**Competition robot for the disc-throwing season**

**Who and why**
- A first-year school team needs a driven robot that carries discs, throws them into raised goals and hangs from a rung when the match ends.
- One robot a year.

**Driving**
- Carpet, indoors, with hard knocks from other robots.
- 3 m/s within 2 s. It turns on the spot and does not tip in a hard start or stop.

**Throwing**
- Holds four discs, 279 mm across, 32 mm deep, 180 g each.
- Hits a goal opening 500 mm tall, centred 2.5 m up, from 8 m.
- Throws all four within 10 s, from standstill.
- Students drop discs in from above, no higher than 1,300 mm.

**Hanging**
- Rung: 38 mm tube, centre 762 mm above the floor, longer than the robot.
- Off the floor by at least 50 mm, within 12 s of the robot being in place.
- Stays up when power is cut.

**Season rules**
- Chassis perimeter at most 2,845 mm.
- At most 54 kg without battery and bumpers.
- 12 V brushed motors from the allowed list.
- Bumpers (8 kg a set, made separately) sit 50 to 250 mm above the floor and need backing on all sides.

**Must house**
- Battery: 12 V, 18 Ah, 181 × 77 × 167 mm, 5.8 kg. One student changes it in two minutes.
- Controller 204 × 88 × 94 mm, power board 190 × 120 × 44 mm, radio 174 × 104 × 32 mm, 120 A main breaker.

**Cost and making**
- Under 4,000 dollars for parts and outside work, without the control set and battery.
- Made by a small job shop for wood and light metal. No welding, and no money for moulds or dies. Students assemble it with hand tools.

# The design

## What the match asks for

The rung sets the heights, the discs set the launcher's plan, and the perimeter rule sets the chassis. I plan for 45 kg with the battery. With 8 kg of bumpers the robot drives and hangs at 53 kg, or 520 N. In what follows, x is the direction of travel, y runs across it, and the hooks and launcher face −y.

## Choices that shape the robot

Rubber on carpet is taken at a grip of 1.0, so 53 kg gives 520 N.

| Choice | Option | Working | Result |
|---|---|---|---|
| Wheels | Four, 590 mm apart | turning drags 520 × 0.295 = 153 N m | lost: the drive gives 51 N m |
| | Six, all level | two thirds of that, 102 N m | lost |
| | Six, middle pair 2 mm lower | the end pair carries about 4% of the weight: 6 N m | chosen |
| Launcher | Straight wall | disc pinched over 137 mm | lost |
| | Quarter-turn wall | disc centre travels 497 mm in the pinch, 360 mm of it round the bend | chosen: 3.6 times less force for the same speed |
| Hoist | One part of cord | 650 N × 11 mm / 0.9 = 7.9 N m | lost: motor rated 3 N m |
| | Two parts | 4.0 N m | lost |
| | Three parts | 2.65 N m | chosen |
| Body | Folded aluminium box | every panel needs bending, and units need tapped holes or nuts | lost on cost |
| | Plywood box | flat panels; units screw on anywhere | chosen |

## A chassis filled by its wheel bays

Perforated aluminium channel needs no welding. At 32 × 23 holes of 25.4 mm the chassis is 813 × 584 mm.

Each bay is 101.6 mm wide. The middle wheel's double pulley, hub and outer pulley take 36.5 + 34 + 19 = 89.5 mm, leaving about 6 mm at each side.

The axle bolts are held in both rails. A wheel carrying 260 N bends a 9.5 mm bolt by at most 260 × 102 / 4 = 6.6 N m, or 78 MPa. Held by the inner rail alone, the bolt would see 16 N m and twist the 3.2 mm web.

One 337 W motor drives each side through two spur stages and a belt: 50/14 × 48/16 × 42/39 = 11.54. At 5,310 rpm that is 460 rpm at the wheel, or 3.7 m/s unloaded.

## From the rung up to the hopper

The rung's top is at 781 mm. With 240 mm of lift the hook tips reach 802 mm, which clears it by 21 mm. The hooks' tops then stand at 878 mm, so the deck must pass above them. Its high edge comes out at 972 mm and the hopper's rim at 1,143 mm.

The rung is longer than the robot, so it cannot enter between the mast's uprights. The throats stand 88 mm ahead of the mast, and the robot hangs tilted.

A window-lift motor turns a 20 mm drum. Its worm holds the load without a brake. One cord lifts the hooks while the other pays out, and the reverse lifts the robot. At the 4.5 N m current limit the loaded cord carries 4.5 / 0.011 = 409 N, a tenth of its 4 kN strength.

## Throwing a disc along a wall

The gap between the 200 mm pneumatic wheel and the wall is 269 mm, so a disc is squeezed by 10 mm. The motor carries the wheel directly. Unloaded, the tread runs at 56 m/s and a rolling disc's centre at half that.

The deck slopes 10°. From about 1.0 m up, a straight line reaches 2.4 m at 8 m. A tilting launcher would suit more distances, but adds an axis to build and aim.

The hopper's skirt ends 38 mm above the tracks: one disc passes and the next stays. A flat arm pushes the lowest disc into the wheel.

## What each axis needs and gets

| Axis | Needs | Gets |
|---|---|---|
| Drive, each side | 53 × 1.5 m/s² × 0.076 / 2 = 3.0 N m | 4.2 N m lasting, 8.7 at the current limit |
| Hook lift | 520 N + 130 N slider friction | 736 N rated, 1,105 at the limit |
| Flywheel | 0.0025 kg m² × 445 rad/s / 5 s = 0.22 N m | 1.05 N m at 60 A, falling to 0.48 at 445 rad/s |
| Feed arm | 20 N × 0.145 m = 2.9 N m | 3 N m rated, 6.4 at the limit |

The drive limit also guards against tipping. Two sides at 8.7 N m push 228 N, or 0.52 g without bumpers. With the mass centre estimated 445 mm up and 12 mm ahead of the middle axle, the robot tips forward at a steady (295 − 12) / 445 = 0.64 g. Braking has a lower limit, 34 A against 48 A, because gear friction then adds to the motor.

## Pieces, materials and processes for one robot

| Pieces | Material | Process, and what it asks |
|---|---|---|
| Rails, posts, uprights, angles | aluminium 6061-T6 | sawn from stock and drilled; straight lengths, square ends |
| Box, deck, tracks, upper plate | plywood | routed flat; inside corners rounded |
| Wheel pulleys, gearbox housings | PA12 | nylon powder printing; teeth and pockets without tooling, housing bearing seats bored afterwards |
| Gearbox pulleys | aluminium 6061-T6 | turned, broached, grooves milled |
| Gears | 42CrMo4 | turned, broached, hobbed, hardened |
| Hooks, shaft plates | aluminium 6061-T6 | milled from plate |
| Wall, hook carriage | aluminium 5052-H32 | laser cut, then rolled or bent |
| Sliders | acetal | milled; run dry on the uprights |
| Drum; winch and feeder shafts, collars | aluminium; steel C45 | turned and cross-drilled |
| Hopper | ABS | strips rolled into hoops and glued |

Motors, drive wheels, pneumatic wheel, bearings, belts, switches and electrical units are bought, apart from one small breakout board that is made to order.

## Power and leads

The battery feeds the 120 A breaker, whose button is the stop, and then the power board. Each of the five motors has its own speed controller and branch breaker. The limit switches at both ends of the hook and feeder travel are normally closed, so a broken lead stops the motor too. The feeder's leads run down the front post. The flywheel's and winch's leads enter at the right gearbox opening.

## Building and servicing it

1. Inner rails, end rails and box floor; gearboxes built on the bench.
2. Axle bolts, wheels and belts, then the outer rails that close the bays.
3. Box walls with their units, then the lid with the mast's foot already bolted on.
4. Mast, winch, hooks, posts and rafters.
5. Deck with wall and feeder, then tracks, flywheel, upper plate and hopper.

The battery enters through a 97 × 183 mm door in the end panel, once the bumper at that end is off. A hatch in the left side reaches the controllers.

## Check against the brief

The model that follows still lacks the changes named below. All of them hold up its release.

| Target | Verdict |
|---|---|
| Perimeter 2,845 mm | met: 2,794 mm |
| 54 kg without battery and bumpers | to be weighed; 45 kg planned with battery, dense plywood could bring 51 |
| 3 m/s in 2 s; turning; no tipping | to be tested; carpet may take up some of the 2 mm drop |
| Four discs | met: 128 mm of stack in 169 mm above the tracks |
| Goal from 8 m; four discs in 10 s | to be tested |
| Loading below 1,300 mm | met: 1,143 mm |
| 50 mm off the floor | to be tested; about 90 mm under the wheels at the estimated 28° tilt, less under a bumper |
| Hanging within 12 s | to be tested; with the hooks raised on the way, 65 mm at 30 mm/s and 175 mm at 24 mm/s take 9.5 s |
| Holds without power | to be tested under swing; the worm is self-locking |
| Bumper backing | missed above 195 mm, the rest to be tested on the finished bumpers: rails and tabs back them from 61 to 195 mm, not up to 250, so the tabs must be 55 mm taller, and stiffer, as one of today's section would bend for good at 276 MPa × 96 mm³ / 152 mm = 170 N on its top; the two posts stand 3 mm proud of the chassis, so the bumper there needs notches; one bracket has only 7.7 mm for its nut beside a belt |
| Control set housed | met, except that the main breaker sits outside on the end panel, where its stop button can be reached |
| Battery in two minutes | missed with the bumpers on: the door's sill is 139 mm up, below the bumper's top, and only 101 mm lie between door and bumper, so the end bumper must come off first. It must hang on pull pins instead of bolts, and the change must be timed with one student |
| Cost | not costed; plywood, stock channel and bought wheels serve it |
| No welding, moulds or dies | met |

Weak spots, which I accept where no change is named:

- The hooks face across the direction of travel, so the driver must swing the robot onto the rung. The flywheel's leads hang in the rung's path and may snag. They must turn off close under the motor and run along the front rafter and down the front post.
- The tilted robot lands on one side when it is let down. Its mass centre, 445 mm up, lies 86 mm beside the hooks' throats and 161 mm below their tops, which gives the 28°; at touchdown the hooks stand 110 mm higher, and the tilt is atan(86 / 271) = 18°. It would topple over its wheels at atan(240 / 445) = 28°, and the hooks stay over the rung until all wheels stand. The mass centre is estimated, so the first descent must be tried with everyone clear of the low side.
- When hanging, about 36 kg below the lid, bumpers included, pulls on ten wood screws and the two posts. The screws alone would carry some 35 N each if they shared it evenly, and up to 80 N each on the hooks' side. This joint needs a proof load. On the hooks' side, bolted metal straps must also tie the lid to the inner rail.
- The deck overhangs the chassis by 48 mm at the back and 10 mm at one end; the upper plate overhangs the other end by 6 mm.
- The feeder runs at 97% of its motor's rating. With dense plywood and bumpers, 59 kg, the winch would run at 98%.
- The flywheel has no guard at its open side: sheet metal must close it from deck to upper plate, leaving only the disc's exit. Such a pneumatic wheel isn't made for 56 m/s, so it must pass an overspeed run in a closed box or give way to a solid wheel rated for it, which may run up more slowly and, as it doesn't give like a tyre, needs the 10 mm squeeze set anew by trial.

design.py (build123d, millimetres) builds the pieces and their assembly, and ends with product, the parts list, where each made piece names the folder of its shop programs. Its other words: bodies: what moves as one, the first standing still; joins: how the copies of a body hold; joints: a tree, each at 0 in the pose drawn; flexible: thin and springy; stops: copies that meet at the end of a range; couples: gears, screws, belts and cables; followers: pushed along until they touch; rolls: how it runs on the floor; cables: drawn only; order: each copy with the way it comes from, and how far; show: about six seconds of the product at work; along: threaded on before the wire is fixed; yearly: how many are made in a year; spec: the ratings, loads, sizes and flows of such a product; drives: what moves each axis; tools: tool points with their payload. Part 1 of 4:

FILE: design.py
"""Student competition robot for the 2013 disc game: six-wheel channel chassis, plywood box, hanger mast and disc launcher."""

import math
from functools import cache

from build123d import *


INCH = 25.4
X, Y, Z = Vector(1, 0, 0), Vector(0, 1, 0), Vector(0, 0, 1)
SIDES = {"right": -1, "left": 1}
UP_FROM = (Align.CENTER, Align.CENTER, Align.MIN)
DOWN_FROM = (Align.CENTER, Align.CENTER, Align.MAX)

BOLT_HOLE, M6, M5, M4, M3, WASHER_T = 6.6, 6, 5, 4, 3, 1.6
BOLT_SINK = 13.44  # ISO 10642 M6
WOOD_HOLE, WOOD_PILOT, WOOD_SINK = 4.2, 2.8, 8
PAN_HOLE, PAN_PILOT = 4.5, 3
UNIT_HOLE, UNIT_PILOT, UNIT_FLANGE = 3.8, 2.5, 7
HUB_SCREW_HOLE, HUB_SCREW_PILOT = 5.1, 3.8
PIN_D = 4  # ISO 8752 spring pins
LEAD_IN = 0.3  # at the mouth of a bearing's seat in metal

# Perforated channel and angle
PITCH = INCH
CHANNEL_H, CHANNEL_W, WALL = 31.75, 25.4, 3.175
HOLE_LINE = CHANNEL_W / 2
ANGLE_LEG = 25.4

# Chassis
CHASSIS_L, CHASSIS_W = 32 * PITCH, 23 * PITCH
SIDE_RAIL_L = CHASSIS_L - 2 * CHANNEL_W
END_X, OUTER_Y, INNER_Y = CHASSIS_L / 2 - HOLE_LINE, CHASSIS_W / 2 - HOLE_LINE, 6 * PITCH
BAY_IN, BAY_OUT = INNER_Y + HOLE_LINE, OUTER_Y - HOLE_LINE
WHEEL_D = 6 * INCH
DROP = 2  # the middle axle lies lower, so that the robot turns easily
RAIL_Z = WHEEL_D / 2 + DROP / 2
RAIL_TOP = RAIL_Z + CHANNEL_H / 2
CONNECTOR_W, CONNECTOR_H, CONNECTOR_ARM, CONNECTOR_FILLET = 17.5, 25.2, 61, 6
CONNECTOR_HOLES = [(PITCH, 0), (2 * PITCH, 0), (0, PITCH), (0, 2 * PITCH)]
CONNECTOR_CELL_D, CONNECTOR_CELLS = 11, [spot for k in (0.5, 1.5) for spot in ((k * PITCH, 0), (0, k * PITCH))]  # to save weight
TAB_W, TAB_H, TAB_T = 25.4, 101.6, 4.76
SIDE_TAB_X, END_TAB_Y = [k * PITCH for k in (-10.5, -3.5, 3.5, 10.5)], [k * PITCH for k in (-7, 0, 7)]
BUMPER_BRACKET_L, BUMPER_BRACKET_X = 2 * PITCH, [k * PITCH for k in (-8, -5, 6)]

# The kit's wheels: bearing seats for 1614ZZ, screws on the 1.875 inch circle; the inside of the hub
WHEEL_Y, TREAD_W, RIM_D, RIM_T = 225, 25, 140, 7
RIM_RIB_D, RIM_RIB_W = 145, 8  # the tread is moulded over this rib
TREAD_GROOVES, TREAD_GROOVE_W, TREAD_GROOVE_DEPTH = 48, 2.5, 1.2
SPOKES, SPOKE_W, SPOKE_T = 6, 14, 16
HUB_D, HUB_W, HUB_PILOT_D, HUB_PILOT_H, HUB_BORE = 60, 34, 36, 2, 24
SCREW_CIRCLE, HUB_SCREWS = 47.6, 6
AXLE_D, AXLE_HOLE, AXLE_L = 9.525, 9.7, 5 * INCH
WHEEL_BEARING = (AXLE_D, 28.575, 9.525)
HUB_END = HUB_W / 2 + HUB_PILOT_H
NYLON_PRESS, METAL_PRESS = 0.08, 0.015  # by how much a seat is smaller than its bearing, which is also shut in endwise
SPACER_D, SPACER_BELLY_D, SPACER_NOSE, SPACER_MOUTH = 14, HUB_BORE - 1, 1, 11.5  # the belly centres the bearing spacer in the hub
INNER_SPACER_L, OUTER_SPACER_L = WHEEL_Y - HUB_END - BAY_IN, BAY_OUT - WHEEL_Y - HUB_END
BEARING_SPACER_L = 2 * (HUB_END - WHEEL_BEARING[2])

# Belts and pulleys: HTD 5M, 15 wide; the numbers of teeth
BELT_PITCH, BELT_W, BELT_BACK, PITCH_LINE = 5, 15, 1.7, 0.57
WHEEL_TEETH, GEARBOX_TEETH, LONG_BELT_TEETH, SHORT_BELT_TEETH = 42, 39, 160, 100
WHEEL_PULLEY_R = WHEEL_TEETH * BELT_PITCH / math.tau - PITCH_LINE
GEARBOX_PULLEY_R = GEARBOX_TEETH * BELT_PITCH / math.tau - PITCH_LINE
GROOVE_R, GROOVE_DEPTH, GROOVE_FLANK, GROOVE_TIP_R = 1.65, 2.2, 6, 0.5  # the HTD 5M groove: root, depth, lean of the flanks, tips
LANE_W, FLANGE_T, FLANGE_RISE, PULLEY_BORE, PULLEY_WEB, PULLEY_POCKET_D = 16, 1.5, 3.5, 26, 10, 10
LANE_STEP = LANE_W + FLANGE_T
AXLE_X = (LONG_BELT_TEETH - WHEEL_TEETH) * BELT_PITCH / 2
SHORT_CENTRES = (SHORT_BELT_TEETH - (WHEEL_TEETH + GEARBOX_TEETH) / 2) * BELT_PITCH / 2
AXLES = {"rear": (-AXLE_X, RAIL_Z + DROP / 2), "middle": (0, RAIL_Z - DROP / 2), "front": (AXLE_X, RAIL_Z + DROP / 2)}

# CIM motor face: 19.05 pilot, two 10-32 screws on 50.8, 8 mm shaft with a 2 mm key
CIM_D, CIM_L, CIM_CAP, CIM_PILOT_D, CIM_PILOT_H, CIM_SCREW_R = 63.5, 110, 5, 19.05, 2.5, 25.4
CIM_SHAFT_D, CIM_SHAFT_L, CIM_SCREW_D, CIM_SCREW_HOLE, CIM_THREAD_L = 8, 35.6, 4.83, 5.5, 9.5
KEY_W, KEY_L, KEY_Z, KEY_SEAT_R, KEYWAY_R = 2, 10, 10, 2.8, 5

# Gearbox: 10.71 to 1 in two stages. Depths run inward from the plate
MODULE, PRESSURE_ANGLE, BACKLASH = 1.25, 14.5, 0.1
PINION, CLUSTER_GEAR, CLUSTER_PINION, OUTPUT_GEAR = (14, 0.55), (50, -0.55), (16, 0.5), (48, -0.5)  # teeth, shift
GEAR_CENTRES = MODULE * (PINION[0] + CLUSTER_GEAR[0]) / 2
GEARBOX_Z = 131
GEARBOX_X = -math.sqrt(SHORT_CENTRES**2 - (GEARBOX_Z - AXLES["middle"][1]) ** 2)
MOTOR_ANGLE = 20
MOTOR_U, MOTOR_V = GEAR_CENTRES * math.cos(math.radians(MOTOR_ANGLE)), GEAR_CENTRES * (1 + math.sin(math.radians(MOTOR_ANGLE)))
HOUSING_HALF, HOUSING_LOW, HOUSING_HIGH, HOUSING_DEPTH, HOUSING_WALL, HOUSING_ROOM = 72, -36.5, 89, 38, 3.5, 29
HOUSING_BOSS_D, HOUSING_SIGHT_D = 14, 17
HOUSING_BACK = HOUSING_DEPTH - HOUSING_ROOM
LIMITER_D, MOTOR_WASHER = 8, (5.3, 15, 1.2)  # the motor's screws clamp steel sleeves in the nylon
HOUSING_SCREWS = [(u, v) for u in (-64, 64) for v in (-28, 81)] + [(0, 81)]
HOUSING_DOWELS, DOWEL_DEPTH = [(-64, 12), (64, 12)], 8
GEARBOX_PLATE_T = 4.76
GEARBOX_BOLT_X = [-7.5 * PITCH, -3.5 * PITCH]
SMALL_BEARING, HEX_BEARING, BEARING_LIP = (9.525, 22.225, 7.14), (12.7, 28.575, 7.94), 1.6  # R6, FR6 and FR8 hex
CLUSTER_HEX, OUTPUT_HEX, HEX_PLAY, JOURNAL_D = 9.525, 12.7, 0.15, 9.51
GEAR_BOSS_D, GEAR_BOSS_H = 13, 1
CLUSTER_PINION_W, CLUSTER_GEAR_W, OUTPUT_GEAR_W, PINION_W, PINION_HUB_D, PINION_HUB_L = 15, 10, 12.7, 11, 14, 7.3
CLIP_GROOVE_D, CLIP_T = 10, 1.2  # DIN 6799
OUTPUT_GEAR_AT = BEARING_LIP + CLIP_T + 0.05
SLEEVE_D, SLEEVE_BORE = 14, 9.6
SLEEVE_AT = OUTPUT_GEAR_AT + OUTPUT_GEAR_W
END_PLAY = 0.4
SLEEVE_L = HOUSING_ROOM - END_PLAY - SLEEVE_AT
CLUSTER_HEX_L = CLUSTER_PINION_W + CLUSTER_GEAR_W + 2 * GEAR_BOSS_H
DRIVE_HUB_D, DRIVE_NOSE_D = 22, 18
DRIVE_PULLEY_IN = BEARING_LIP - HEX_BEARING[2]
DRIVE_PULLEY_OUT = BAY_IN - (WHEEL_Y - HUB_W / 2)
DRIVE_PULLEY_L = DRIVE_PULLEY_IN - DRIVE_PULLEY_OUT
OUTPUT_START, OUTPUT_END = DRIVE_PULLEY_OUT - 0.3, HOUSING_ROOM + SMALL_BEARING[2] - END_PLAY  # the end screw seats on the shaft
END_TAP_DEPTH, END_DRILL_DEPTH, HEX_CHAMFER = 16, 19, 1.2

# Plywood box
PLY, BOX_REAR, BOX_FRONT, BOX_HALF = 12, -330, 305, 165
OUTRIGGER_Z = RAIL_TOP + 11.5 * PITCH
BOX_TOP, FLOOR_TOP = OUTRIGGER_Z - CHANNEL_H / 2, RAIL_TOP + PLY
BOX_INSIDE = BOX_HALF - PLY
OPENING_REAR, OPENING_FRONT, OPENING_TOP, OPENING_Y = -225, -62, 236, 122
ROUTER_R = 4  # round corners in the openings
FLOOR_BOLT_X = [k * PITCH for k in (-12.5, -1.5, 10.5)]
TOP_SCREW_X, END_TOP_SCREW_Y = [-295, -110, 75, 270], 60
END_SCREW_Z = [FLOOR_TOP + 22, BOX_TOP - 35]
DOOR_Y, DOOR_SILL, DOOR_TOP = -56, FLOOR_TOP + 34, FLOOR_TOP + 217  # the battery goes in through the end panel
HATCH = (-35, 262, 148, 328, 20)  # the electrics are reached through the left side
SPARE_HOLE_AT = (-240, 65)
BRACKET_L, BRACKET_LEG, BRACKET_T, BRACKET_HOLE, BRACKET_SPAN = 57, 34, 1.9, 24, 38
BRACKET_X, END_BRACKET_Y = {-1: (-280, 20), 1: (-280, 255)}, 20
FLOOR_ANGLE_L, FLOOR_ANGLE_SPAN, FLOOR_ANGLE_AT = 95, 60, [(-303, -35, 90), (-222, -25, 90), (-275, 79, 0)]  # x, y, turn

# Supply and control units inside the box; the battery lies on the hooks' side, so that the robot hangs straighter
BATTERY, BATTERY_X = (77, 181, 167), 175
BATTERY_Y = BATTERY[0] / 2 + 0.2 - BOX_INSIDE
STRAP_W, STRAP_T, STRAP_SLOT = 25, 1.5, (7, 34)
CRADLE_END, CRADLE_SIDE, CRADLE_Y = BATTERY[1] / 2 + STRAP_T + 0.5, BATTERY[0] / 2 + 0.5, -99
POWER_BOARD, POWER_BOARD_AT, POWER_BOARD_HOLES = (120, 190), (10, 245), [(u, v) for u in (-53, 53) for v in (-88, 88)]
CONTROLLER, CONTROLLER_X, CONTROLLER_HOLES = (88, 204), 47, [(0, -96), (0, 96)]
DRIVERS = {"left drive": (-15, 85), "right drive": (57, 85), "flywheel": (129, 85), "feeder": (201, 85), "winch": (205, 0)}
DRIVER_HOLES = [(0, -33), (0, 33)]
RADIO_AT, RADIO_HOLES = (-200, 300), [(-80, 0), (80, 0)]
CONVERTER_AT, CONVERTER_HOLES = (-272, 195), [(-32, 0), (32, 0)]
PLUG_AT, PLUG_L, PLUG_HOLES = (5, 305), 80, [(20, -9.5), (20, 9.5)]  # outside, by the door; only the robot's half is screwed on
BREAKOUT, BREAKOUT_AT, BREAKOUT_T, BREAKOUT_LIFT, BREAKOUT_HOLE, BREAKOUT_PILOT = (100, 64), (5, 230), 1.6, 5, 3.2, 2.1
BREAKOUT_HOLES = [(u, v) for u in (-45, 45) for v in (-27, 27)]
RIBBON_AT, SUPPLY_AT, LAMP_OUT_AT, PWM_AT = (-5, -22), (-43, 0), (43, 0), [(u, 22) for u in range(-25, 26, 10)]
BREAKER_AT, BREAKER_HOLES = (85, 225), [(-15, 29), (15, -29)]
LAMP_AT, LAMP_HOLE = (130, 255), 22.5
GROMMET_HOLE, MAIN_LEAD_HOLES, FEEDER_LEAD_AT, SWITCH_LEAD_AT = 20, [(73, 145), (130, 314)], (195, 110), (-72, 68)
CLIP_RISE = 4  # from the base of a cable clip to the leads in it

# Limit switches: V3 size, with a roller lever
SWITCH, SWITCH_HOLE, SWITCH_HOLES, SWITCH_PIVOT = (27.8, 15.9, 10.3), 3.2, [(-11.1, 5.15), (11.1, -5.15)], (-11, 9.5)
LEVER_L, ROLLER_R, LEVER_PRESSED, LEVER_SWING = 25, 2.4, 5, 9  # each switch opens 3 degrees before its lever is fully pressed
SWITCH_PLATE_T, SWITCH_ROLLER_X, SWITCH_SCREW_DROP, SWITCH_SCREW_SPAN = 4.76, 30, 64, 11

# Hanger mast
MAST_X, MAST_Y, MAST_HALF = 27, 0, 5 * PITCH
UPRIGHT_W, UPRIGHT_L = 2 * INCH, 21 * PITCH
MAST_IN, MAST_OUT, MAST_TOP = MAST_HALF - CHANNEL_W / 2, MAST_HALF + CHANNEL_W / 2, BOX_TOP + UPRIGHT_L
MAST_FRONT, MAST_BACK = MAST_Y - UPRIGHT_W / 2, MAST_Y + UPRIGHT_W / 2
MAST_BOLT_X, FOOT_BOLT_X = [-3 * PITCH, 3 * PITCH], [1.5 * PITCH, 3 * PITCH]
FOOT_X, FOOT_Y = MAST_X - PITCH, MAST_FRONT - UPRIGHT_W / 2
TIE_Z = [BOX_TOP + HOLE_LINE, BOX_TOP + CHANNEL_W + HOLE_LINE]
BLOCK_W, BLOCK_L, FOOT_BLOCK_T, HEAD_BLOCK_T = 38.1, 2 * PITCH, CHANNEL_W - WALL, 15.875  # stops inside the uprights
FOOT_BLOCK_Z, HEAD_BLOCK_Z = BOX_TOP + 3 * PITCH, MAST_TOP - PITCH
LIFT = 240
SLIDER_Z = FOOT_BLOCK_Z + BLOCK_L / 2
SLIDER_W, SLIDER_T, SLIDER_L = 43.9, 22.4, HEAD_BLOCK_Z - BLOCK_L / 2 - LIFT - SLIDER_Z
SLIDER_SCREW_Y, SLIDER_SCREW_Z = -5, [499, 546, 593]
PLATE_T = 6.35
HOOK_X = MAST_OUT + 0.8
HOOK_BACK, HOOK_LOW, HOOK_TOP, HOOK_FRONT, HOOK_TIP, HOOK_CROWN, HOOK_FLARE = 8, 477, 638, -143, 562, 50, 13
THROAT_Y, THROAT_Z, THROAT_W = -88, 585, 42  # for the 38 mm rung
HOOK_SPACER, HOOK_SPACER_L, HOOK_SPACER_Y, HOOK_SPACER_Z = 38.1, 2 * PITCH, -48, 509
CARRIAGE_HALF, CARRIAGE_BACK, CARRIAGE_FRONT, CARRIAGE_H, CARRIAGE_T, CARRIAGE_CORNER = HOOK_X - HOOK_SPACER, 37, -67, 74, 3.04, 25
HEAD_BRACKET_L, HEAD_BRACKET_DROP, HEAD_BRACKET_REACH, HEAD_BOLT_OUT = 50.8, 63.5, 38.1, 26

# Tackle: three parts of cord pull the carriage down, and three lift it. How the cords are reeved
FALLS, CORD_D, CORD_HOLE, CORD_SINK, DEAD_TURNS = 3, 2, 3, 5, 3  # 12-strand Dyneema SK78 that breaks at 4 kN, with spliced eyes
SHEAVE_BEARING, SHEAVE_PRESS = (12.7, 28.575, 7.94), 0.02  # R8
SHEAVE_D, SHEAVE_ROOT_D, SHEAVE_W, SHEAVE_GROOVE, SHEAVE_GAP = 46, 36, SHEAVE_BEARING[2], 3, 6.35
SHEAVE_STEP, SHEAVE_Z = SHEAVE_W + SHEAVE_GAP, HEAD_BLOCK_Z - PITCH / 2
SHEAVE_AXLE_D, SHEAVE_AXLE_L = 12.68, 2 * SHEAVE_STEP + SHEAVE_GAP + 0.6
ROD_D, ROD_TUBE_D, ROD_TUBE_WALL, ROD_FLOAT = 12.7, 15.875, 1.5, 1
CARRIAGE_ROD_Z, CARRIAGE_ROD_L, FOOT_ROD_Z, FOOT_ROD_L = 512, 2 * (CARRIAGE_HALF - CARRIAGE_T), BOX_TOP + 1.5 * PITCH, 2 * MAST_IN
CARRIAGE_TUBE_L, FOOT_TUBE_L = (CARRIAGE_ROD_L - SHEAVE_STEP - SHEAVE_W - ROD_FLOAT) / 2, (FOOT_ROD_L - SHEAVE_W - ROD_FLOAT) / 2

# Winch and feeder share the window motor, its plate, the coupler and the bushes
WORM_RATED, WINCH_PEAK, FEED_PEAK = 3, 4.5, 6.4  # N m: the motor's rating, and what it gives at current limits of 9 A and 12 A
WINCH_EFFICIENCY = 0.9  # of bushes and sheaves
WINCH_Y, WINCH_Z = -41, FOOT_BLOCK_Z
WORM_BOSS_R, WORM_BOSS_H, WORM_BOSS_ANGLES = 43, 30, (160, 225, 290)
WORM_CASE_D, WORM_CASE_T, WORM_OFFSET, WORM_MID = 72, 32, 28, -37
WORM_SOCKET = (WORM_OFFSET + 33, 56, WORM_MID)
SPLINE_TEETH, SPLINE_D, SPLINE_ROOT_D, SPLINE_L, SPLINE_PLAY = 12, 15.7, 12.7, 8, 0.1  # the window motor's output
MOTOR_PLATE, BEARING_PLATE, FEED_PLATE = (-48, 66, -50, 24), (-17, 56, -24, 30), (-17, 52, -62, 62)  # edges, from the shaft
PLATE_BOLTS = [(MAST_Y - WINCH_Y, k * PITCH / 2) for k in (-1, 1)]
BUSH, MOTOR_BUSH, BUSH_PRESS, BUSH_FLANGE_T = (15, 18, 22), (22, 25, 28), 0.05, 2  # bore, seat and flange
SHAFT_D, SHAFT_JOURNAL_D, STUB_D, COUPLER_D, COUPLER_JOURNAL_D = 15.875, BUSH[0] - 0.1, SPLINE_ROOT_D - 0.05, 25, MOTOR_BUSH[0] - 0.1
SHAFT_JOURNAL_L, STUB_L = PLATE_T + BUSH_FLANGE_T + 0.5, 13
COUPLER_L, COUPLER_PIN_Z = SHAFT_JOURNAL_L + STUB_L, SHAFT_JOURNAL_L + STUB_L / 2
WINCH_START = MAST_X - MAST_OUT - PLATE_T
WINCH_SHAFT_L = MAST_X + MAST_IN - WINCH_START
DRUM_X, DRUM_D, DRUM_L, DRUM_BORE = 12, 20, 54, 16
DRUM_PIN_X, PULL_ANCHOR_X, LIFT_ANCHOR_X = DRUM_X - 22, DRUM_X - 15.5, DRUM_X + 23  # the cords pass through drum and shaft
COLLAR_D, COLLAR_L = 34, 12

POST_X, POST_L = (-8 * PITCH, 9 * PITCH), 30 * PITCH  # the outer faces of their webs
OUTRIGGER_L, OUTRIGGER_Y, OUTRIGGER_BOLT_Y = 14 * PITCH, 5.5 * PITCH, [-PITCH, 4 * PITCH]
POST_TIE_Z, PIVOT_Z = RAIL_TOP + 25.5 * PITCH, RAIL_TOP + 29.5 * PITCH
RAFTER_START, RAFTER_BOLTS, PIVOT_HOLE = 8, (1.5, 11.5, 20.5), 21.5  # holes counted along the rafter

# Launcher: places count on the deck's top face, from its high edge
SLOPE, DECK_T, DECK_L, DECK_W = 10, 18, 32 * INCH, 24 * INCH
DISC_D, PINCH = 279, 10
FLY_X, FLY_Y, FLY_Z, TYRE_D, TYRE_W, FLY_RIM_D, FLY_RIM_W = 10, 110, 52, 200, 50, 120, 36
WALL_R, WALL_T, WALL_H, WALL_EXIT_Y, WALL_ENTRY_X, WALL_SCREW_Z = TYRE_D / 2 + DISC_D - PINCH, 1.52, 101, 22, 270, (12, 88)
GAP = 4 * INCH
WOOD_BLOCK, BLOCK_HEEL, BLOCK_SCREW = (19, 38), 10, 12
WALL_BLOCK_ANGLES, ENTRY_BLOCK_X, EXIT_BLOCK_Y = (177, 163, 130, 98), 185, 31
PLATE_POSTS = [(128, 21), (135, 77)]
EXIT_T, EXIT_FOOT_L, EXIT_FOOT_W, EXIT_FOOT_H, EXIT_LIP = 12, 62, 18, 11, 9
TRACKS = {
    "Lower inner track": (95, 195, 10, 0), "Upper inner track": (120, 215, 14, 1), "Lower outer track": (240, 303, 10, 0),
    "Upper outer track": (258, 358, 18, 1)
}  # radii, near edge, layer
TRACK_END_X, TRACK_SCREW_R = 290, (158, 281)  # the run of tracks and wall under the hopper
LOWER_TRACK_END, TRACK_SCREW_ANGLE, PACKER, PACKER_X = 140, 150, 40, 200  # past that angle the upper tracks lie on packers
# Windows in the deck save weight, and the leads of the feeder's switches pass through the last
DECK_WINDOWS = [(-150, 172, 305, 460, 30), (-185, 205, 522, 585, 20), (280, 392, 205, 315, 20), (280, 392, 522, 585, 20)]
GUIDE_X, GUIDE_W, GUIDE_LAYERS, GUIDE_SCREW_X = (135, 400), 40, 3, (175, 360)
FLY_PLATE, FLY_PLATE_T, FLY_MOTOR_HOLE = (114, 140), 3.04, 66
FLY_PLATE_HOLES = [(u, v) for u in (-45, 45) for v in (-58, 58)]
FLY_HUB_D, FLY_HUB_Z, FLY_FLANGE_D, FLY_FLANGE_T, FLY_PILOT_D, FLY_PILOT_H, FLY_SET_SCREW_Z = 28, 4, 60, 8, 28.5, 3, 15
FLY_SEAT_Z = FLY_Z - FLY_RIM_W / 2
UPPER_T, UPPER_R, UPPER_CORNER, UPPER_TIP_X, UPPER_KNEE = 9, 422, 25, 228, (325, 205)
UPPER_TOP = GAP + UPPER_T
HOPPER_BORE, HOPPER_T, BAND_T, LIP_T, LIP_H = 290, 3, 5, 2, 4
BAND_BORE = HOPPER_BORE + 2 * HOPPER_T + 0.2
HOPPER_X, HOPPER_Y = 150, FLY_Y + WALL_R - HOPPER_BORE / 2 - HOPPER_T - 2
HOPPER_SKIRT_Z, HOPPER_BAND_Z, HOPPER_RIM_Z = 74, 146, 205  # the skirt lets one disc out and holds back the next
CLEAT, CLEAT_SPAN, CLEAT_ANGLES = (25, 112), 80, (125, 178, 226, 274, 50)
HOPPER_SCREW_ANGLES, HOPPER_SCREW_Z = [CLEAT_ANGLES[k] for k in (1, 3, 4)], UPPER_TOP + DECK_T / 2
FINGER_T, FINGER_W, FINGER_R, FINGER_TURN = 0.3, 14, 151, CLEAT_ANGLES[1]  # a leaf that a disc must push aside with 3 to 5 N
FINGER_TAB, FINGER_SCREW_X, FINGER_LEAN, FINGER_KNEE_Z, FINGER_TOE, FINGER_TOE_BEND, FINGER_BEND_R = 32, (15, 25), 15, 57, 6, 45, 1.2
FINGER_WASHER = (4.3, 9, 0.8)
FEED_X, FEED_Y, FEED_REST, FEED_SWING, FEED_HOLE = 312, 455, 5, 55, 32
ARM_L, ARM_T, ARM_Z, ARM_HUB_R, ARM_TIP_R = 145, 12.7, 42, 13, 8
CAM_Z, CAM_T, CAM_R, CAM_FOOT_R, CAM_RAMP, FEED_SWITCH_ANGLE = 7, 9.53, 32, 26, 20, 45
CAM_DWELL, CAM_TURN = FEED_SWITCH_ANGLE - FEED_SWING / 2, FEED_SWING / 2 - FEED_REST  # half of the lobe, and where it stands on the shaft
OVERRUN, BUMPER_D, BUMPER_T = 5, 10, 3  # rubber buffers stand 5 degrees past each end of the stroke
BUFFER_BORE, BUFFER_D, BUFFER_L = 7.8, 16, 18
STOP_PIN_D, STOP_PIN_L, STOP_PIN_SUNK, STOP_PIN_ALONG, BACK_STOP_ALONG, BACK_STOP_H = 8, 70, 15, 50, 110, 60
BACK_STOP_SCREWS = [(k * WOOD_BLOCK[0] / 2, 0) for k in (-1, 1)]
FEED_START = -DECK_T - PLATE_T
FEED_SHAFT_L = ARM_Z + ARM_T - FEED_START


def polar(radius, angle, centre=(0, 0)):
    return centre[0] + radius * math.cos(math.radians(angle)), centre[1] + radius * math.sin(math.radians(angle))


def at(point, z=Z, x=None):
    """The place at a point whose z and x axes point the given ways."""
    return Plane(point, x_dir=x, z_dir=z).location


def flat(spots, z=0):
    return [(u, v, z) for u, v in spots]


def stations(length):
    """The holes along a perforated channel, from its middle."""
    return [(k + 0.5) * PITCH - length / 2 for k in range(round(length / PITCH))]


PIVOT_ON_DECK = Vector(0, RAFTER_START + PIVOT_HOLE * PITCH, -DECK_T - CHANNEL_H / 2)
DECK = Pos(0, OUTER_Y, PIVOT_Z) * Rot(-SLOPE, 0, 0) * Pos(-PIVOT_ON_DECK)
DECK_UP, DECK_BACK = Z.rotate(Axis.X, -SLOPE), Y.rotate(Axis.X, -SLOPE)
MAST_UNDER_DECK = (MAST_Y - DECK.position.Y + DECK_T * DECK_UP.Y) / DECK_BACK.Y
HEAD_BOLT_DROPS = [(DECK * Pos(0, MAST_UNDER_DECK, -DECK_T)).position.Z - HEAD_BLOCK_Z - k * PITCH / 2 for k in (1, -1)]
FLY = (FLY_X, FLY_Y)
SCREW_SPOTS = [polar(SCREW_CIRCLE / 2, 360 * k / HUB_SCREWS) for k in range(HUB_SCREWS)]
WORM_BOSSES = [polar(WORM_BOSS_R, angle) for angle in WORM_BOSS_ANGLES]
RAFTER_X = (POST_X[0] - HOLE_LINE, POST_X[1] + HOLE_LINE)
DECK_RAFTER_BOLTS = [(x, RAFTER_START + k * PITCH) for x in RAFTER_X for k in RAFTER_BOLTS]
DECK_MAST_BOLTS = [(MAST_X + s * (MAST_IN - HEAD_BOLT_OUT), MAST_UNDER_DECK + k * PITCH / 2) for s in (-1, 1) for k in (-1, 1)]
CHEEK_X = [MAST_X + (SHEAVE_STEP + s * SHEAVE_AXLE_L) / 2 for s in (-1, 1)]
DECK_CHEEK_BOLTS = [(x + s * HEAD_BOLT_OUT, MAST_UNDER_DECK + k * PITCH / 2) for s, x in zip((-1, 1), CHEEK_X) for k in (-1, 1)]
ARM_LEAN = math.degrees(math.asin((ARM_HUB_R - ARM_TIP_R) / ARM_L))
FEED_AT_REST = Pos(FEED_X, FEED_Y) * Rot(0, 0, FEED_REST)
STOP_PIN = FEED_AT_REST * Rot(0, 0, -180 - FEED_SWING - OVERRUN + ARM_LEAN) * Pos(ARM_HUB_R + BUFFER_D / 2, STOP_PIN_ALONG)
BACK_STOP = FEED_AT_REST * Rot(0, 0, OVERRUN - ARM_LEAN) * Pos(ARM_HUB_R + BUMPER_T + WOOD_BLOCK[1] / 2, -BACK_STOP_ALONG)
DECK_STOP_SCREWS = [tuple((BACK_STOP * Pos(*spot)).position)[:2] for spot in BACK_STOP_SCREWS]
DECK_FEED_BOLTS = [(FEED_X + u, FEED_Y + v) for u, v in PLATE_BOLTS]
DECK_FLY_SCREWS = [(FLY_X + u, FLY_Y + v) for u, v in FLY_PLATE_HOLES]
TRACK_SCREWS = [[(FLY_X - r, 55), polar(r, TRACK_SCREW_ANGLE, FLY), (PACKER_X, FLY_Y + r)] for r in TRACK_SCREW_R]
GUIDE_Y = HOPPER_Y - HOPPER_BORE / 2 - GUIDE_W / 2
GUIDE_SCREWS = [(x, GUIDE_Y) for x in GUIDE_SCREW_X]
WALL_BLOCKS = [Pos(*FLY) * Rot(0, 0, angle) * Pos(WALL_R + WALL_T, 0) for angle in WALL_BLOCK_ANGLES]
WALL_BLOCKS.append(Pos(ENTRY_BLOCK_X, FLY_Y + WALL_R + WALL_T) * Rot(0, 0, 90))
EXIT_BRACKET = Pos(FLY_X - WALL_R - WALL_T, EXIT_BLOCK_Y) * Rot(0, 0, 180)
EXIT_BLOCK = EXIT_BRACKET * Pos(EXIT_T, 0)
BLOCK_SCREWS = [tuple((block * Pos(WOOD_BLOCK[0] / 2, BLOCK_SCREW)).position)[:2] for block in [*WALL_BLOCKS, EXIT_BLOCK]] + PLATE_POSTS
CLEATS = [Pos(HOPPER_X, HOPPER_Y) * Rot(0, 0, angle) * Pos(BAND_BORE / 2 + BAND_T + CLEAT[0] / 2, 0) for angle in CLEAT_ANGLES]
CLEAT_SCREWS = [tuple((cleat * Pos(0, k * CLEAT_SPAN / 2)).position)[:2] for cleat in CLEATS for k in (-1, 1)]
FINGER_LEAF = (GAP - FINGER_KNEE_Z) / math.cos(math.radians(FINGER_LEAN))
FINGER_SCREWS = [polar(FINGER_R + x, FINGER_TURN, (HOPPER_X, HOPPER_Y)) for x in FINGER_SCREW_X]

FLOOR_BOLTS = [(x, s * INNER_Y) for x in FLOOR_BOLT_X for s in (-1, 1)]
BATTERY_SEAT = Pos(BATTERY_X, BATTERY_Y) * Rot(0, 0, 90)
FLOOR_ANGLES = [Pos(x, y) * Rot(0, 0, turn) for x, y, turn in FLOOR_ANGLE_AT] + [Pos(BATTERY_X, BATTERY_Y + CRADLE_SIDE)]
FLOOR_ANGLES += [Pos(BATTERY_X + e * CRADLE_END, CRADLE_Y) * Rot(0, 0, -90 * e) for e in (-1, 1)]
FLOOR_ANGLE_BOLTS = [tuple((angle * Pos(k * FLOOR_ANGLE_SPAN / 2, HOLE_LINE)).position)[:2] for angle in FLOOR_ANGLES for k in (-1, 1)]
BRACKETS = [Pos(x, s * BOX_INSIDE) * Rot(0, 0, 90 + 90 * s) for s, row in BRACKET_X.items() for x in row]
BRACKETS.append(Pos(BOX_FRONT - PLY, END_BRACKET_Y) * Rot(0, 0, 90))
BRACKET_FLOOR_SCREWS = [tuple((spot * Pos(k * BRACKET_SPAN / 2, BRACKET_HOLE)).position)[:2] for spot in BRACKETS for k in (-1, 1)]
TOP_SCREWS = [(x, s * (BOX_HALF - PLY / 2)) for x in TOP_SCREW_X for s in (-1, 1)]
TOP_SCREWS += [(BOX_FRONT - PLY / 2, s * END_TOP_SCREW_Y) for s in (-1, 1)]
TOP_OUTRIGGER_BOLTS = [(x, y) for x in RAFTER_X for y in OUTRIGGER_BOLT_Y]
TOP_FRONT_BOLTS = [(MAST_X + x, MAST_FRONT - HOLE_LINE) for x in MAST_BOLT_X]
TOP_BACK_BOLTS = [(MAST_X + x, MAST_BACK + HOLE_LINE) for x in MAST_BOLT_X]
TOP_FOOT_BOLTS = [(MAST_X + x, FOOT_Y - HOLE_LINE) for x in FOOT_BOLT_X]

# A switch's place counts from the top of its roller, with the lever fully pressed
BEHIND_ROLLER = Pos(-Vector(polar(LEVER_L, LEVER_PRESSED, SWITCH_PIVOT)) - Y * ROLLER_R)
LIFT_SWITCH = Pos(SWITCH_ROLLER_X, 0) * BEHIND_ROLLER
FEED_SWITCHES = [Rot(0, 0, s * FEED_SWITCH_ANGLE) * Pos(CAM_R, 0) * Rot(0, 0, 90) * Rot(0, 90 + 90 * s, 0) * BEHIND_ROLLER for s in (1, -1)]
SWITCH_EDGES = {-1: HOOK_LOW, 1: HOOK_LOW + CARRIAGE_H + LIFT}  # the carriage's leading edge at each end of its travel
SWITCH_PLATE_SCREWS = [(k * SWITCH_SCREW_SPAN / 2 - HOLE_LINE, -SWITCH_SCREW_DROP) for k in (-1, 1)]


def around(centre, spots):
    return [(centre[0] + u, centre[1] + v) for u, v in spots]


def switch_screws(*switches):
    return [tuple((switch * Pos(*spot)).position)[:2] for switch in switches for spot in SWITCH_HOLES]


def bracket_screws(*middles):
    """Where corner brackets are screwed to a wall: along it, and up."""
    return [(middle + k * BRACKET_SPAN / 2, FLOOR_TOP + BRACKET_HOLE) for middle in middles for k in (-1, 1)]


FLOOR_UNIT_SCREWS = [(CONTROLLER_X + v, u) for u, v in CONTROLLER_HOLES]
FLOOR_UNIT_SCREWS += [spot for middle in DRIVERS.values() for spot in around(middle, DRIVER_HOLES)]
WALL_UNIT_SCREWS = around(POWER_BOARD_AT, POWER_BOARD_HOLES) + around(RADIO_AT, RADIO_HOLES) + around(CONVERTER_AT, CONVERTER_HOLES)
END_UNIT_SCREWS = around(BREAKER_AT, BREAKER_HOLES) + around(PLUG_AT, PLUG_HOLES)


# ---------------------------------------------------------------- Features that many pieces share


def holes(d, depth, mouths, out=Z):
    """Holes from the points of a face that looks toward out."""
    with Locations(*[at(mouth, out) for mouth in mouths]):
        Cylinder(d / 2, depth, align=DOWN_FROM, mode=Mode.SUBTRACT)


def sunk_holes(d, depth, sink, mouths, out=Z):
    holes(d, depth, mouths, out)
    with Locations(*[at(mouth, out) for mouth in mouths]):
        Cone(0, sink / 2, sink / 2, align=DOWN_FROM, mode=Mode.SUBTRACT)


def boss(d, low, high, spots=((0, 0),), mode=Mode.ADD):
    with Locations(*flat(spots, low)):
        Cylinder(d / 2, high - low, align=UP_FROM, mode=mode)


def block(x0, x1, y0, y1, z0, z1, mode=Mode.ADD):
    with Locations((x0, y0, z0)):
        Box(x1 - x0, y1 - y0, z1 - z0, align=Align.MIN, mode=mode)


def outline(corners, plane=Plane.XY):
    """A polygon; a third number rounds its corner."""
    with BuildSketch() as sketch:
        Polygon(*[corner[:2] for corner in corners], align=None)
        for u, v, radius in (corner for corner in corners if len(corner) == 3):
            fillet(sketch.vertices().sort_by_distance((u, v, 0))[0], radius)
    return plane * sketch.sketch


def panel(x0, x1, y0, y1, radius=0, plane=Plane.XY):
    return outline([(u, v, radius) if radius else (u, v) for u, v in ((x0, y0), (x1, y0), (x1, y1), (x0, y1))], plane)


def hexagon(across_flats, z=0):
    return outline([polar(across_flats / math.sqrt(3), 60 * k) for k in range(6)], Plane.XY.offset(z))


def lozenge(r0, r1, centres):
    """Two circles along x, joined by their tangents."""
    lean = 90 - math.degrees(math.asin((r0 - r1) / centres))
    with BuildSketch() as sketch:
        with BuildLine():
            ThreePointArc(polar(r0, lean), (-r0, 0), polar(r0, -lean))
            Line(polar(r0, -lean), polar(r1, -lean, (centres, 0)))
            ThreePointArc(polar(r1, -lean, (centres, 0)), (centres + r1, 0), polar(r1, lean, (centres, 0)))
            Line(polar(r1, lean, (centres, 0)), polar(r0, lean))
        make_face()
    return sketch.sketch


def turned(profile):
    """Revolves (radius, z) corners about z."""
    revolve(outline(profile, Plane.XZ), Axis.Z)


def sleeve(outside, bore, length, edge=0.3):
    with BuildPart() as piece:
        turned([
            (bore / 2, 0), (outside / 2 - edge, 0), (outside / 2, edge), (outside / 2, length - edge), (outside / 2 - edge, length),
            (bore / 2, length)
        ])
    return piece.part


def channel_stock(length, web=CHANNEL_H):
    """Along x; the back of the web lies on z = 0 and the flanges stand up."""
    half = web / 2
    section = [
        (-half, 0), (half, 0), (half, CHANNEL_W), (half - WALL, CHANNEL_W), (half - WALL, WALL), (WALL - half, WALL),
        (WALL - half, CHANNEL_W), (-half, CHANNEL_W)
    ]
    extrude(outline(section, Plane.YZ), length / 2, both=True)


def perforated_channel(length, axles=()):
    with BuildPart() as piece:
        channel_stock(length)
        holes(BOLT_HOLE, CHANNEL_H, [(x, CHANNEL_H / 2, HOLE_LINE) for x in stations(length)], Y)
        holes(BOLT_HOLE, WALL, [(x, 0, 0) for x in stations(length) if all(abs(x - axle[0]) > 12 for axle in axles)], -Z)
        if axles:
            holes(AXLE_HOLE, WALL, flat(axles), -Z)
    return piece.part


def angle(length, foot_holes, leg_holes, foot=ANGLE_LEG, leg=ANGLE_LEG, t=WALL):
    """Along x, heel on the axis: the foot runs toward y, the leg toward z."""
    with BuildPart() as piece:
        extrude(outline([(0, 0), (foot, 0), (foot, t), (t, t), (t, leg), (0, leg)], Plane.YZ), length / 2, both=True)
        if foot_holes:
            holes(BOLT_HOLE, t, flat(foot_holes), -Z)
        if leg_holes:
            holes(BOLT_HOLE, t, [(x, 0, z) for x, z in leg_holes], -Y)
    return piece.part


def bent_angle(length, foot, leg, t):
    """Sheet with one bend whose inside radius is its thickness, lying like an angle."""
    extrude(outline([(0, 0, 2 * t), (foot, 0), (foot, t), (t, t, t), (t, leg), (0, leg)], Plane.YZ), length / 2, both=True)


# ---------------------------------------------------------------- Chassis


@cache
def make_end_rail():
    return perforated_channel(CHASSIS_W)


def make_side_rail():
    return perforated_channel(SIDE_RAIL_L, [(x, z - RAIL_Z) for x, z in AXLES.values()])


def make_corner_connector():
    half, arm = CONNECTOR_W / 2, CONNECTOR_ARM
    with BuildPart() as piece:
        extrude(
            outline([(-half, -half, 2), (arm, -half, 2), (arm, half, 2), (half, half, CONNECTOR_FILLET), (half, arm, 2), (-half, arm, 2)]),
            -CONNECTOR_H
        )
        holes(M6, CONNECTOR_H, flat(CONNECTOR_HOLES))
        holes(BOLT_HOLE, CONNECTOR_H, [(0, 0, 0)])
        holes(CONNECTOR_CELL_D, CONNECTOR_H, flat(CONNECTOR_CELLS))
    return piece.part


def make_bumper_tab():
    return angle(TAB_W, [(0, HOLE_LINE)], [], CHANNEL_W, TAB_H, TAB_T)


def make_bumper_bracket():
    return angle(BUMPER_BRACKET_L, [(k * PITCH / 2, HOLE_LINE) for k in (-1, 1)], [(0, 15)])


def make_wheel_core():
    with BuildPart() as piece:
        boss(RIM_D, -TREAD_W / 2, TREAD_W / 2)
        boss(RIM_RIB_D, -RIM_RIB_W / 2, RIM_RIB_W / 2)
        boss(RIM_D - 2 * RIM_T, -TREAD_W / 2, TREAD_W / 2, mode=Mode.SUBTRACT)
        with BuildSketch():
            with PolarLocations((HUB_D + RIM_D - RIM_T) / 4 - 1, SPOKES):
                Rectangle((RIM_D - RIM_T - HUB_D) / 2 + 2, SPOKE_W)
        extrude(amount=SPOKE_T / 2, both=True)
        boss(HUB_D, -HUB_W / 2, HUB_W / 2)
        boss(HUB_PILOT_D, -HUB_END, HUB_END)
        holes(HUB_BORE, 2 * HUB_END, [(0, 0, HUB_END)])
        for out in (Z, -Z):
            sunk_holes(WHEEL_BEARING[1] - NYLON_PRESS, WHEEL_BEARING[2], WHEEL_BEARING[1] + 1, [out * HUB_END], out)
        holes(HUB_SCREW_PILOT, HUB_W, flat(SCREW_SPOTS, HUB_W / 2))
    return piece.part


def make_wheel_tread():
    with BuildPart() as piece:
        with BuildSketch():
            Circle(WHEEL_D / 2)
            Circle(RIM_D / 2, mode=Mode.SUBTRACT)
            with PolarLocations(WHEEL_D / 2, TREAD_GROOVES, start_angle=180 / TREAD_GROOVES):
                Rectangle(2 * TREAD_GROOVE_DEPTH, TREAD_GROOVE_W, mode=Mode.SUBTRACT)
        extrude(amount=TREAD_W / 2, both=True)
        boss(RIM_RIB_D, -RIM_RIB_W / 2, RIM_RIB_W / 2, mode=Mode.SUBTRACT)
    return piece.part


def toothed_lane(radius, teeth, z):
    groove = lozenge(GROOVE_R, GROOVE_R + GROOVE_DEPTH * math.sin(math.radians(GROOVE_FLANK)), GROOVE_DEPTH)
    with BuildSketch(Plane.XY.offset(z)) as sketch:
        Circle(radius)
        with PolarLocations(radius - GROOVE_DEPTH + GROOVE_R, teeth):
            add(groove, mode=Mode.SUBTRACT)
        fillet([tip for tip in sketch.vertices() if math.hypot(tip.X, tip.Y) > radius - 0.01], GROOVE_TIP_R)
    return sketch.sketch


def wheel_pulley(lanes):
    """Its face on z = 0 lies on the wheel's hub; lanes count from there."""
    width = (max(lanes) + 1) * LANE_STEP + FLANGE_T
    with BuildPart() as piece:
        boss(HUB_D, 0, width)
        for z in (lane * LANE_STEP for lane in lanes):
            extrude(toothed_lane(WHEEL_PULLEY_R, WHEEL_TEETH, z + FLANGE_T), LANE_W)
            for low in (z, z + LANE_STEP):
                boss(2 * (WHEEL_PULLEY_R + FLANGE_RISE), low, low + FLANGE_T)
        holes(PULLEY_BORE, width, [(0, 0, width)])
        holes(HUB_PILOT_D + 0.3, HUB_PILOT_H + 0.2, [(0, 0, 0)], -Z)
        holes(HUB_SCREW_HOLE, width, flat(SCREW_SPOTS, width))
        holes(PULLEY_POCKET_D, width - PULLEY_WEB, flat(SCREW_SPOTS, width))
    return piece.part


def make_wheel_pulley():
    return wheel_pulley([0])


def make_double_pulley():
    return wheel_pulley([0, 1])


def make_offset_pulley():
    return wheel_pulley([1])


def make_inner_spacer():
    return sleeve(SPACER_D, AXLE_HOLE, INNER_SPACER_L)


def make_outer_spacer():
    return sleeve(SPACER_D, AXLE_HOLE, OUTER_SPACER_L)


def make_bearing_spacer():
    """Its noses bear on the inner rings only, and its mouths lead the axle bolt in."""
    with BuildPart() as piece:
        boss(SPACER_D, 0, BEARING_SPACER_L)
        boss(SPACER_BELLY_D, SPACER_NOSE, BEARING_SPACER_L - SPACER_NOSE)
        for z, out in ((0, -Z), (BEARING_SPACER_L, Z)):
            sunk_holes(AXLE_HOLE, BEARING_SPACER_L, SPACER_MOUTH, [(0, 0, z)], out)
    return piece.part


# ---------------------------------------------------------------- Gearbox


def gear_radius(gear):
    return MODULE * (gear[0] / 2 + 1 + gear[1])


def gear_face(gear, z=0):
    """Involute teeth, the first on the x axis."""
    teeth, shift = gear
    pressure = math.radians(PRESSURE_ANGLE)
    pitch_r, tip_r = MODULE * teeth / 2, gear_radius(gear)
    base_r, root_r = pitch_r * math.cos(pressure), tip_r - 2.25 * MODULE
    thickness = MODULE * (math.pi / 2 + 2 * shift * math.tan(pressure)) - BACKLASH

    def half_angle(r):
        roll = math.acos(min(base_r / r, 1))
        return math.degrees(thickness / 2 / pitch_r + math.tan(pressure) - pressure - math.tan(roll) + roll)

    start = max(base_r, root_r)
    radii = [start + (tip_r - start) * f for f in (0, 0.1, 0.3, 0.6, 1)]
    edges = []
    for mid in (360 * k / teeth for k in range(teeth)):
        for way in (-1, 1):
            flank = [polar(r, mid + way * half_angle(r)) for r in radii]
            edges.append(Edge.make_spline([Vector(p) for p in flank]))
            if start > root_r:
                edges.append(Edge.make_line(polar(root_r, mid + way * half_angle(start)), flank[0]))
        edges.append(Edge.make_three_point_arc(*[polar(tip_r, mid + way * half_angle(tip_r)) for way in (-1, 0, 1)]))
        edges.append(
            Edge.make_three_point_arc(*[polar(root_r, mid + 180 / teeth + way * (180 / teeth - half_angle(start))) for way in (-1, 0, 1)])
        )
    return Pos(0, 0, z) * Face(Wire(edges))


def keyed_bore(low, high):
    boss(CIM_SHAFT_D, low, high, mode=Mode.SUBTRACT)
    block(0, KEYWAY_R, -KEY_W / 2, KEY_W / 2, low, high, Mode.SUBTRACT)


def hex_gear(gear, width, across_flats, boss_h):
    with BuildPart() as piece:
        extrude(gear_face(gear), width, dir=Z)
        if boss_h:
            boss(GEAR_BOSS_D, width, width + boss_h)
        extrude(hexagon(across_flats + HEX_PLAY), width + boss_h, mode=Mode.SUBTRACT)
    return piece.part


def make_motor_pinion():
    with BuildPart() as piece:
        extrude(gear_face(PINION), PINION_W, dir=Z)
        boss(PINION_HUB_D, PINION_W, PINION_W + PINION_HUB_L)
        keyed_bore(0, PINION_W + PINION_HUB_L)
    return piece.part


def make_cluster_gear():
    return hex_gear(CLUSTER_GEAR, CLUSTER_GEAR_W, CLUSTER_HEX, GEAR_BOSS_H)


def make_cluster_pinion():
    return hex_gear(CLUSTER_PINION, CLUSTER_PINION_W, CLUSTER_HEX, GEAR_BOSS_H)


def make_output_gear():
    return hex_gear(OUTPUT_GEAR, OUTPUT_GEAR_W, OUTPUT_HEX, 0)


def make_cluster_shaft():
    r, end = JOURNAL_D / 2, SMALL_BEARING[2]
    with BuildPart() as piece:
        turned([
            (0, -end), (r - 0.5, -end), (r, 0.5 - end), (r, CLUSTER_HEX_L + end - 0.5), (r - 0.5, CLUSTER_HEX_L + end),
            (0, CLUSTER_HEX_L + end)
        ])
        extrude(hexagon(CLUSTER_HEX), CLUSTER_HEX_L)
    return piece.part


def make_output_shaft():
    r, corner = JOURNAL_D / 2, OUTPUT_HEX / math.sqrt(3)
    lead_in = [(corner - HEX_CHAMFER, OUTPUT_START), (corner + 1, OUTPUT_START), (corner + 1, OUTPUT_START + HEX_CHAMFER + 1)]
    with BuildPart() as piece:
        extrude(hexagon(OUTPUT_HEX, OUTPUT_START), SLEEVE_AT - OUTPUT_START)
        revolve(outline(lead_in, Plane.XZ), Axis.Z, mode=Mode.SUBTRACT)
        boss(2 * OUTPUT_HEX, BEARING_LIP, OUTPUT_GEAR_AT, mode=Mode.SUBTRACT)
        boss(CLIP_GROOVE_D, BEARING_LIP, OUTPUT_GEAR_AT)
        turned([(0, SLEEVE_AT), (r, SLEEVE_AT), (r, OUTPUT_END - 0.5), (r - 0.5, OUTPUT_END), (0, OUTPUT_END)])
        holes(M6, END_TAP_DEPTH, [(0, 0, OUTPUT_START)], -Z)
        holes(M6 - 1, END_DRILL_DEPTH, [(0, 0, OUTPUT_START)], -Z)
    return piece.part


def make_output_sleeve():
    return sleeve(SLEEVE_D, SLEEVE_BORE, SLEEVE_L)


def make_gearbox_pulley():
    with BuildPart() as piece:
        boss(2 * (GEARBOX_PULLEY_R + FLANGE_RISE), 0, FLANGE_T)
        extrude(toothed_lane(GEARBOX_PULLEY_R, GEARBOX_TEETH, FLANGE_T), LANE_W)
        boss(DRIVE_HUB_D, LANE_STEP, DRIVE_PULLEY_L - 1)
        boss(DRIVE_NOSE_D, LANE_STEP, DRIVE_PULLEY_L)
        extrude(hexagon(OUTPUT_HEX + HEX_PLAY), DRIVE_PULLEY_L, mode=Mode.SUBTRACT)
    return piece.part


def make_gearbox_plate():
    """It serves either side of the robot, so each seat has a lead-in on both faces."""
    with BuildPart() as piece:
        extrude(panel(-HOUSING_HALF, HOUSING_HALF, RAIL_Z - CHANNEL_H / 2 - GEARBOX_Z, HOUSING_HIGH, 8), GEARBOX_PLATE_T)
        for seat, v in ((HEX_BEARING[1] - METAL_PRESS, 0), (SMALL_BEARING[1] - METAL_PRESS, GEAR_CENTRES)):
            for z, out in ((0, -Z), (GEARBOX_PLATE_T, Z)):
                sunk_holes(seat, GEARBOX_PLATE_T, seat + 2 * LEAD_IN, [(0, v, z)], out)
        for d, spots in (
            (HUB_SCREW_HOLE, HOUSING_SCREWS),
            (PIN_D + 0.1, HOUSING_DOWELS),
            (BOLT_HOLE, [(x - GEARBOX_X, RAIL_Z - GEARBOX_Z) for x in GEARBOX_BOLT_X]),
        ):
            holes(d, GEARBOX_PLATE_T, flat(spots), -Z)
    return piece.part

def motor_seat(hand):
    """Where a motor's face lies on the housing's back; the housing has a seat for either hand."""
    return Pos(hand * MOTOR_U, MOTOR_V, HOUSING_DEPTH) * Rot(0, 0, 90 + hand * MOTOR_ANGLE) * Rot(180, 0, 0)


def make_gearbox_housing():
    inner = HOUSING_HALF - HOUSING_WALL
    shafts = [(0, 0), (0, GEAR_CENTRES)]
    with BuildPart() as piece:
        extrude(panel(-HOUSING_HALF, HOUSING_HALF, HOUSING_LOW, HOUSING_HIGH, 8), HOUSING_DEPTH)
        extrude(panel(-inner, inner, HOUSING_LOW + HOUSING_WALL, HOUSING_HIGH - HOUSING_WALL, 4.5), HOUSING_ROOM, mode=Mode.SUBTRACT)
        boss(HOUSING_BOSS_D, 0, HOUSING_ROOM, HOUSING_SCREWS + HOUSING_DOWELS)
        holes(HUB_SCREW_PILOT, HOUSING_ROOM - 8, flat(HOUSING_SCREWS), -Z)
        holes(PIN_D, DOWEL_DEPTH, flat(HOUSING_DOWELS), -Z)
        sunk_holes(SMALL_BEARING[1] - NYLON_PRESS, SMALL_BEARING[2], SMALL_BEARING[1] + 1, flat(shafts, HOUSING_ROOM), -Z)
        holes(HOUSING_SIGHT_D, HOUSING_DEPTH, flat(shafts), -Z)
        for seat in map(motor_seat, (-1, 1)):
            holes(CIM_PILOT_D + 0.15, HOUSING_BACK, [seat.position])
            holes(LIMITER_D + 0.3, HOUSING_BACK, [(seat * Pos(k * CIM_SCREW_R, 0)).position for k in (-1, 1)])
    return piece.part


# ---------------------------------------------------------------- Plywood box


def make_box_floor():
    notch = [(OPENING_REAR, BOX_HALF), (OPENING_REAR, OPENING_Y, ROUTER_R), (OPENING_FRONT, OPENING_Y, ROUTER_R), (OPENING_FRONT, BOX_HALF)]
    left = [(BOX_REAR, BOX_HALF), *notch, (BOX_FRONT, BOX_HALF)]
    with BuildPart() as piece:
        extrude(outline([(u, -v, *r) for u, v, *r in left] + left[::-1]), -PLY)
        with BuildSketch():
            with Locations(*[(BATTERY_X + e * (BATTERY[1] + STRAP_SLOT[0]) / 2, BATTERY_Y) for e in (-1, 1)]):
                SlotOverall(STRAP_SLOT[1], STRAP_SLOT[0], rotation=90)
        extrude(amount=-PLY, mode=Mode.SUBTRACT)
        sunk_holes(BOLT_HOLE, PLY, BOLT_SINK, flat(FLOOR_BOLTS))
        holes(BOLT_HOLE, PLY, flat(FLOOR_ANGLE_BOLTS))
        holes(PAN_PILOT, PLY, flat(BRACKET_FLOOR_SCREWS))
        holes(UNIT_PILOT, PLY, flat(FLOOR_UNIT_SCREWS))
    return piece.part


def box_side(side):
    """Drawn from inside the box, with the inner face on z = 0 and heights from the floor of the room."""

    def inside(spots, z=0):
        return [(side * x, height, z) for x, height in spots]

    top = BOX_TOP - PLY
    notch = [
        (OPENING_REAR, FLOOR_TOP), (OPENING_REAR, OPENING_TOP, ROUTER_R), (OPENING_FRONT, OPENING_TOP, ROUTER_R), (OPENING_FRONT, FLOOR_TOP)
    ]
    corners = [(BOX_REAR, FLOOR_TOP), *notch, (BOX_FRONT, FLOOR_TOP), (BOX_FRONT, top), (BOX_REAR, top)]
    with BuildPart() as piece:
        extrude(outline([(side * x, *rest) for x, *rest in corners]), PLY, dir=-Z)
        holes(PAN_PILOT, 10.5, inside(bracket_screws(*BRACKET_X[side])))
        if side > 0:
            extrude(panel(*HATCH), PLY, dir=-Z, mode=Mode.SUBTRACT)
        else:
            holes(UNIT_PILOT, 9, inside(WALL_UNIT_SCREWS))
        sunk_holes(WOOD_HOLE, PLY, WOOD_SINK, inside(((BOX_FRONT - PLY / 2, z) for z in END_SCREW_Z), -PLY), -Z)
        holes(WOOD_PILOT, 25, inside(((x, top) for x in TOP_SCREW_X), -PLY / 2), Y)
    return piece.part


def make_right_box_side():
    return box_side(-1)


def make_left_box_side():
    return box_side(1)


def make_box_end():
    top = BOX_TOP - PLY
    door = [(-BOX_INSIDE, DOOR_TOP), (DOOR_Y, DOOR_TOP, 12), (DOOR_Y, DOOR_SILL, 12), (-BOX_INSIDE, DOOR_SILL)]
    with BuildPart() as piece:
        extrude(outline([(-BOX_INSIDE, FLOOR_TOP), (BOX_INSIDE, FLOOR_TOP), (BOX_INSIDE, top), (-BOX_INSIDE, top), *door]), PLY, dir=-Z)
        holes(LAMP_HOLE, PLY, flat([LAMP_AT]))
        holes(GROMMET_HOLE, PLY, flat(MAIN_LEAD_HOLES))
        holes(UNIT_PILOT, PLY, flat(END_UNIT_SCREWS))
        holes(BREAKOUT_PILOT, PLY, flat(around(BREAKOUT_AT, BREAKOUT_HOLES)))
        holes(PAN_PILOT, PLY, flat(bracket_screws(END_BRACKET_Y)))
        for s in (-1, 1):
            holes(WOOD_PILOT, 25, [(s * BOX_INSIDE, z, -PLY / 2) for z in END_SCREW_Z], X * s)
        holes(WOOD_PILOT, 25, [(y, top, -PLY / 2) for _, y in TOP_SCREWS[-2:]], Y)
    return piece.part


def make_box_top():
    with BuildPart() as piece:
        extrude(panel(BOX_REAR, BOX_FRONT, -BOX_HALF, BOX_HALF), -PLY)
        sunk_holes(WOOD_HOLE, PLY, WOOD_SINK, flat(TOP_SCREWS))
        holes(BOLT_HOLE, PLY, flat(TOP_OUTRIGGER_BOLTS + TOP_FRONT_BOLTS + TOP_BACK_BOLTS + TOP_FOOT_BOLTS + [SPARE_HOLE_AT]))
        holes(GROMMET_HOLE, PLY, flat([FEEDER_LEAD_AT, SWITCH_LEAD_AT]))
    return piece.part


def make_corner_bracket():
    with BuildPart() as piece:
        bent_angle(BRACKET_L, BRACKET_LEG, BRACKET_LEG, BRACKET_T)
        holes(PAN_HOLE, BRACKET_T, [(k * BRACKET_SPAN / 2, BRACKET_HOLE, 0) for k in (-1, 1)], -Z)
        holes(PAN_HOLE, BRACKET_T, [(k * BRACKET_SPAN / 2, 0, BRACKET_HOLE) for k in (-1, 1)], -Y)
    return piece.part


def make_floor_angle():
    return angle(FLOOR_ANGLE_L, [(k * FLOOR_ANGLE_SPAN / 2, HOLE_LINE) for k in (-1, 1)], [])


def make_breakout_board():
    with BuildPart() as piece:
        extrude(panel(-BREAKOUT[0] / 2, BREAKOUT[0] / 2, -BREAKOUT[1] / 2, BREAKOUT[1] / 2), BREAKOUT_T)
        holes(BREAKOUT_HOLE, BREAKOUT_T, flat(BREAKOUT_HOLES), -Z)
    return piece.part
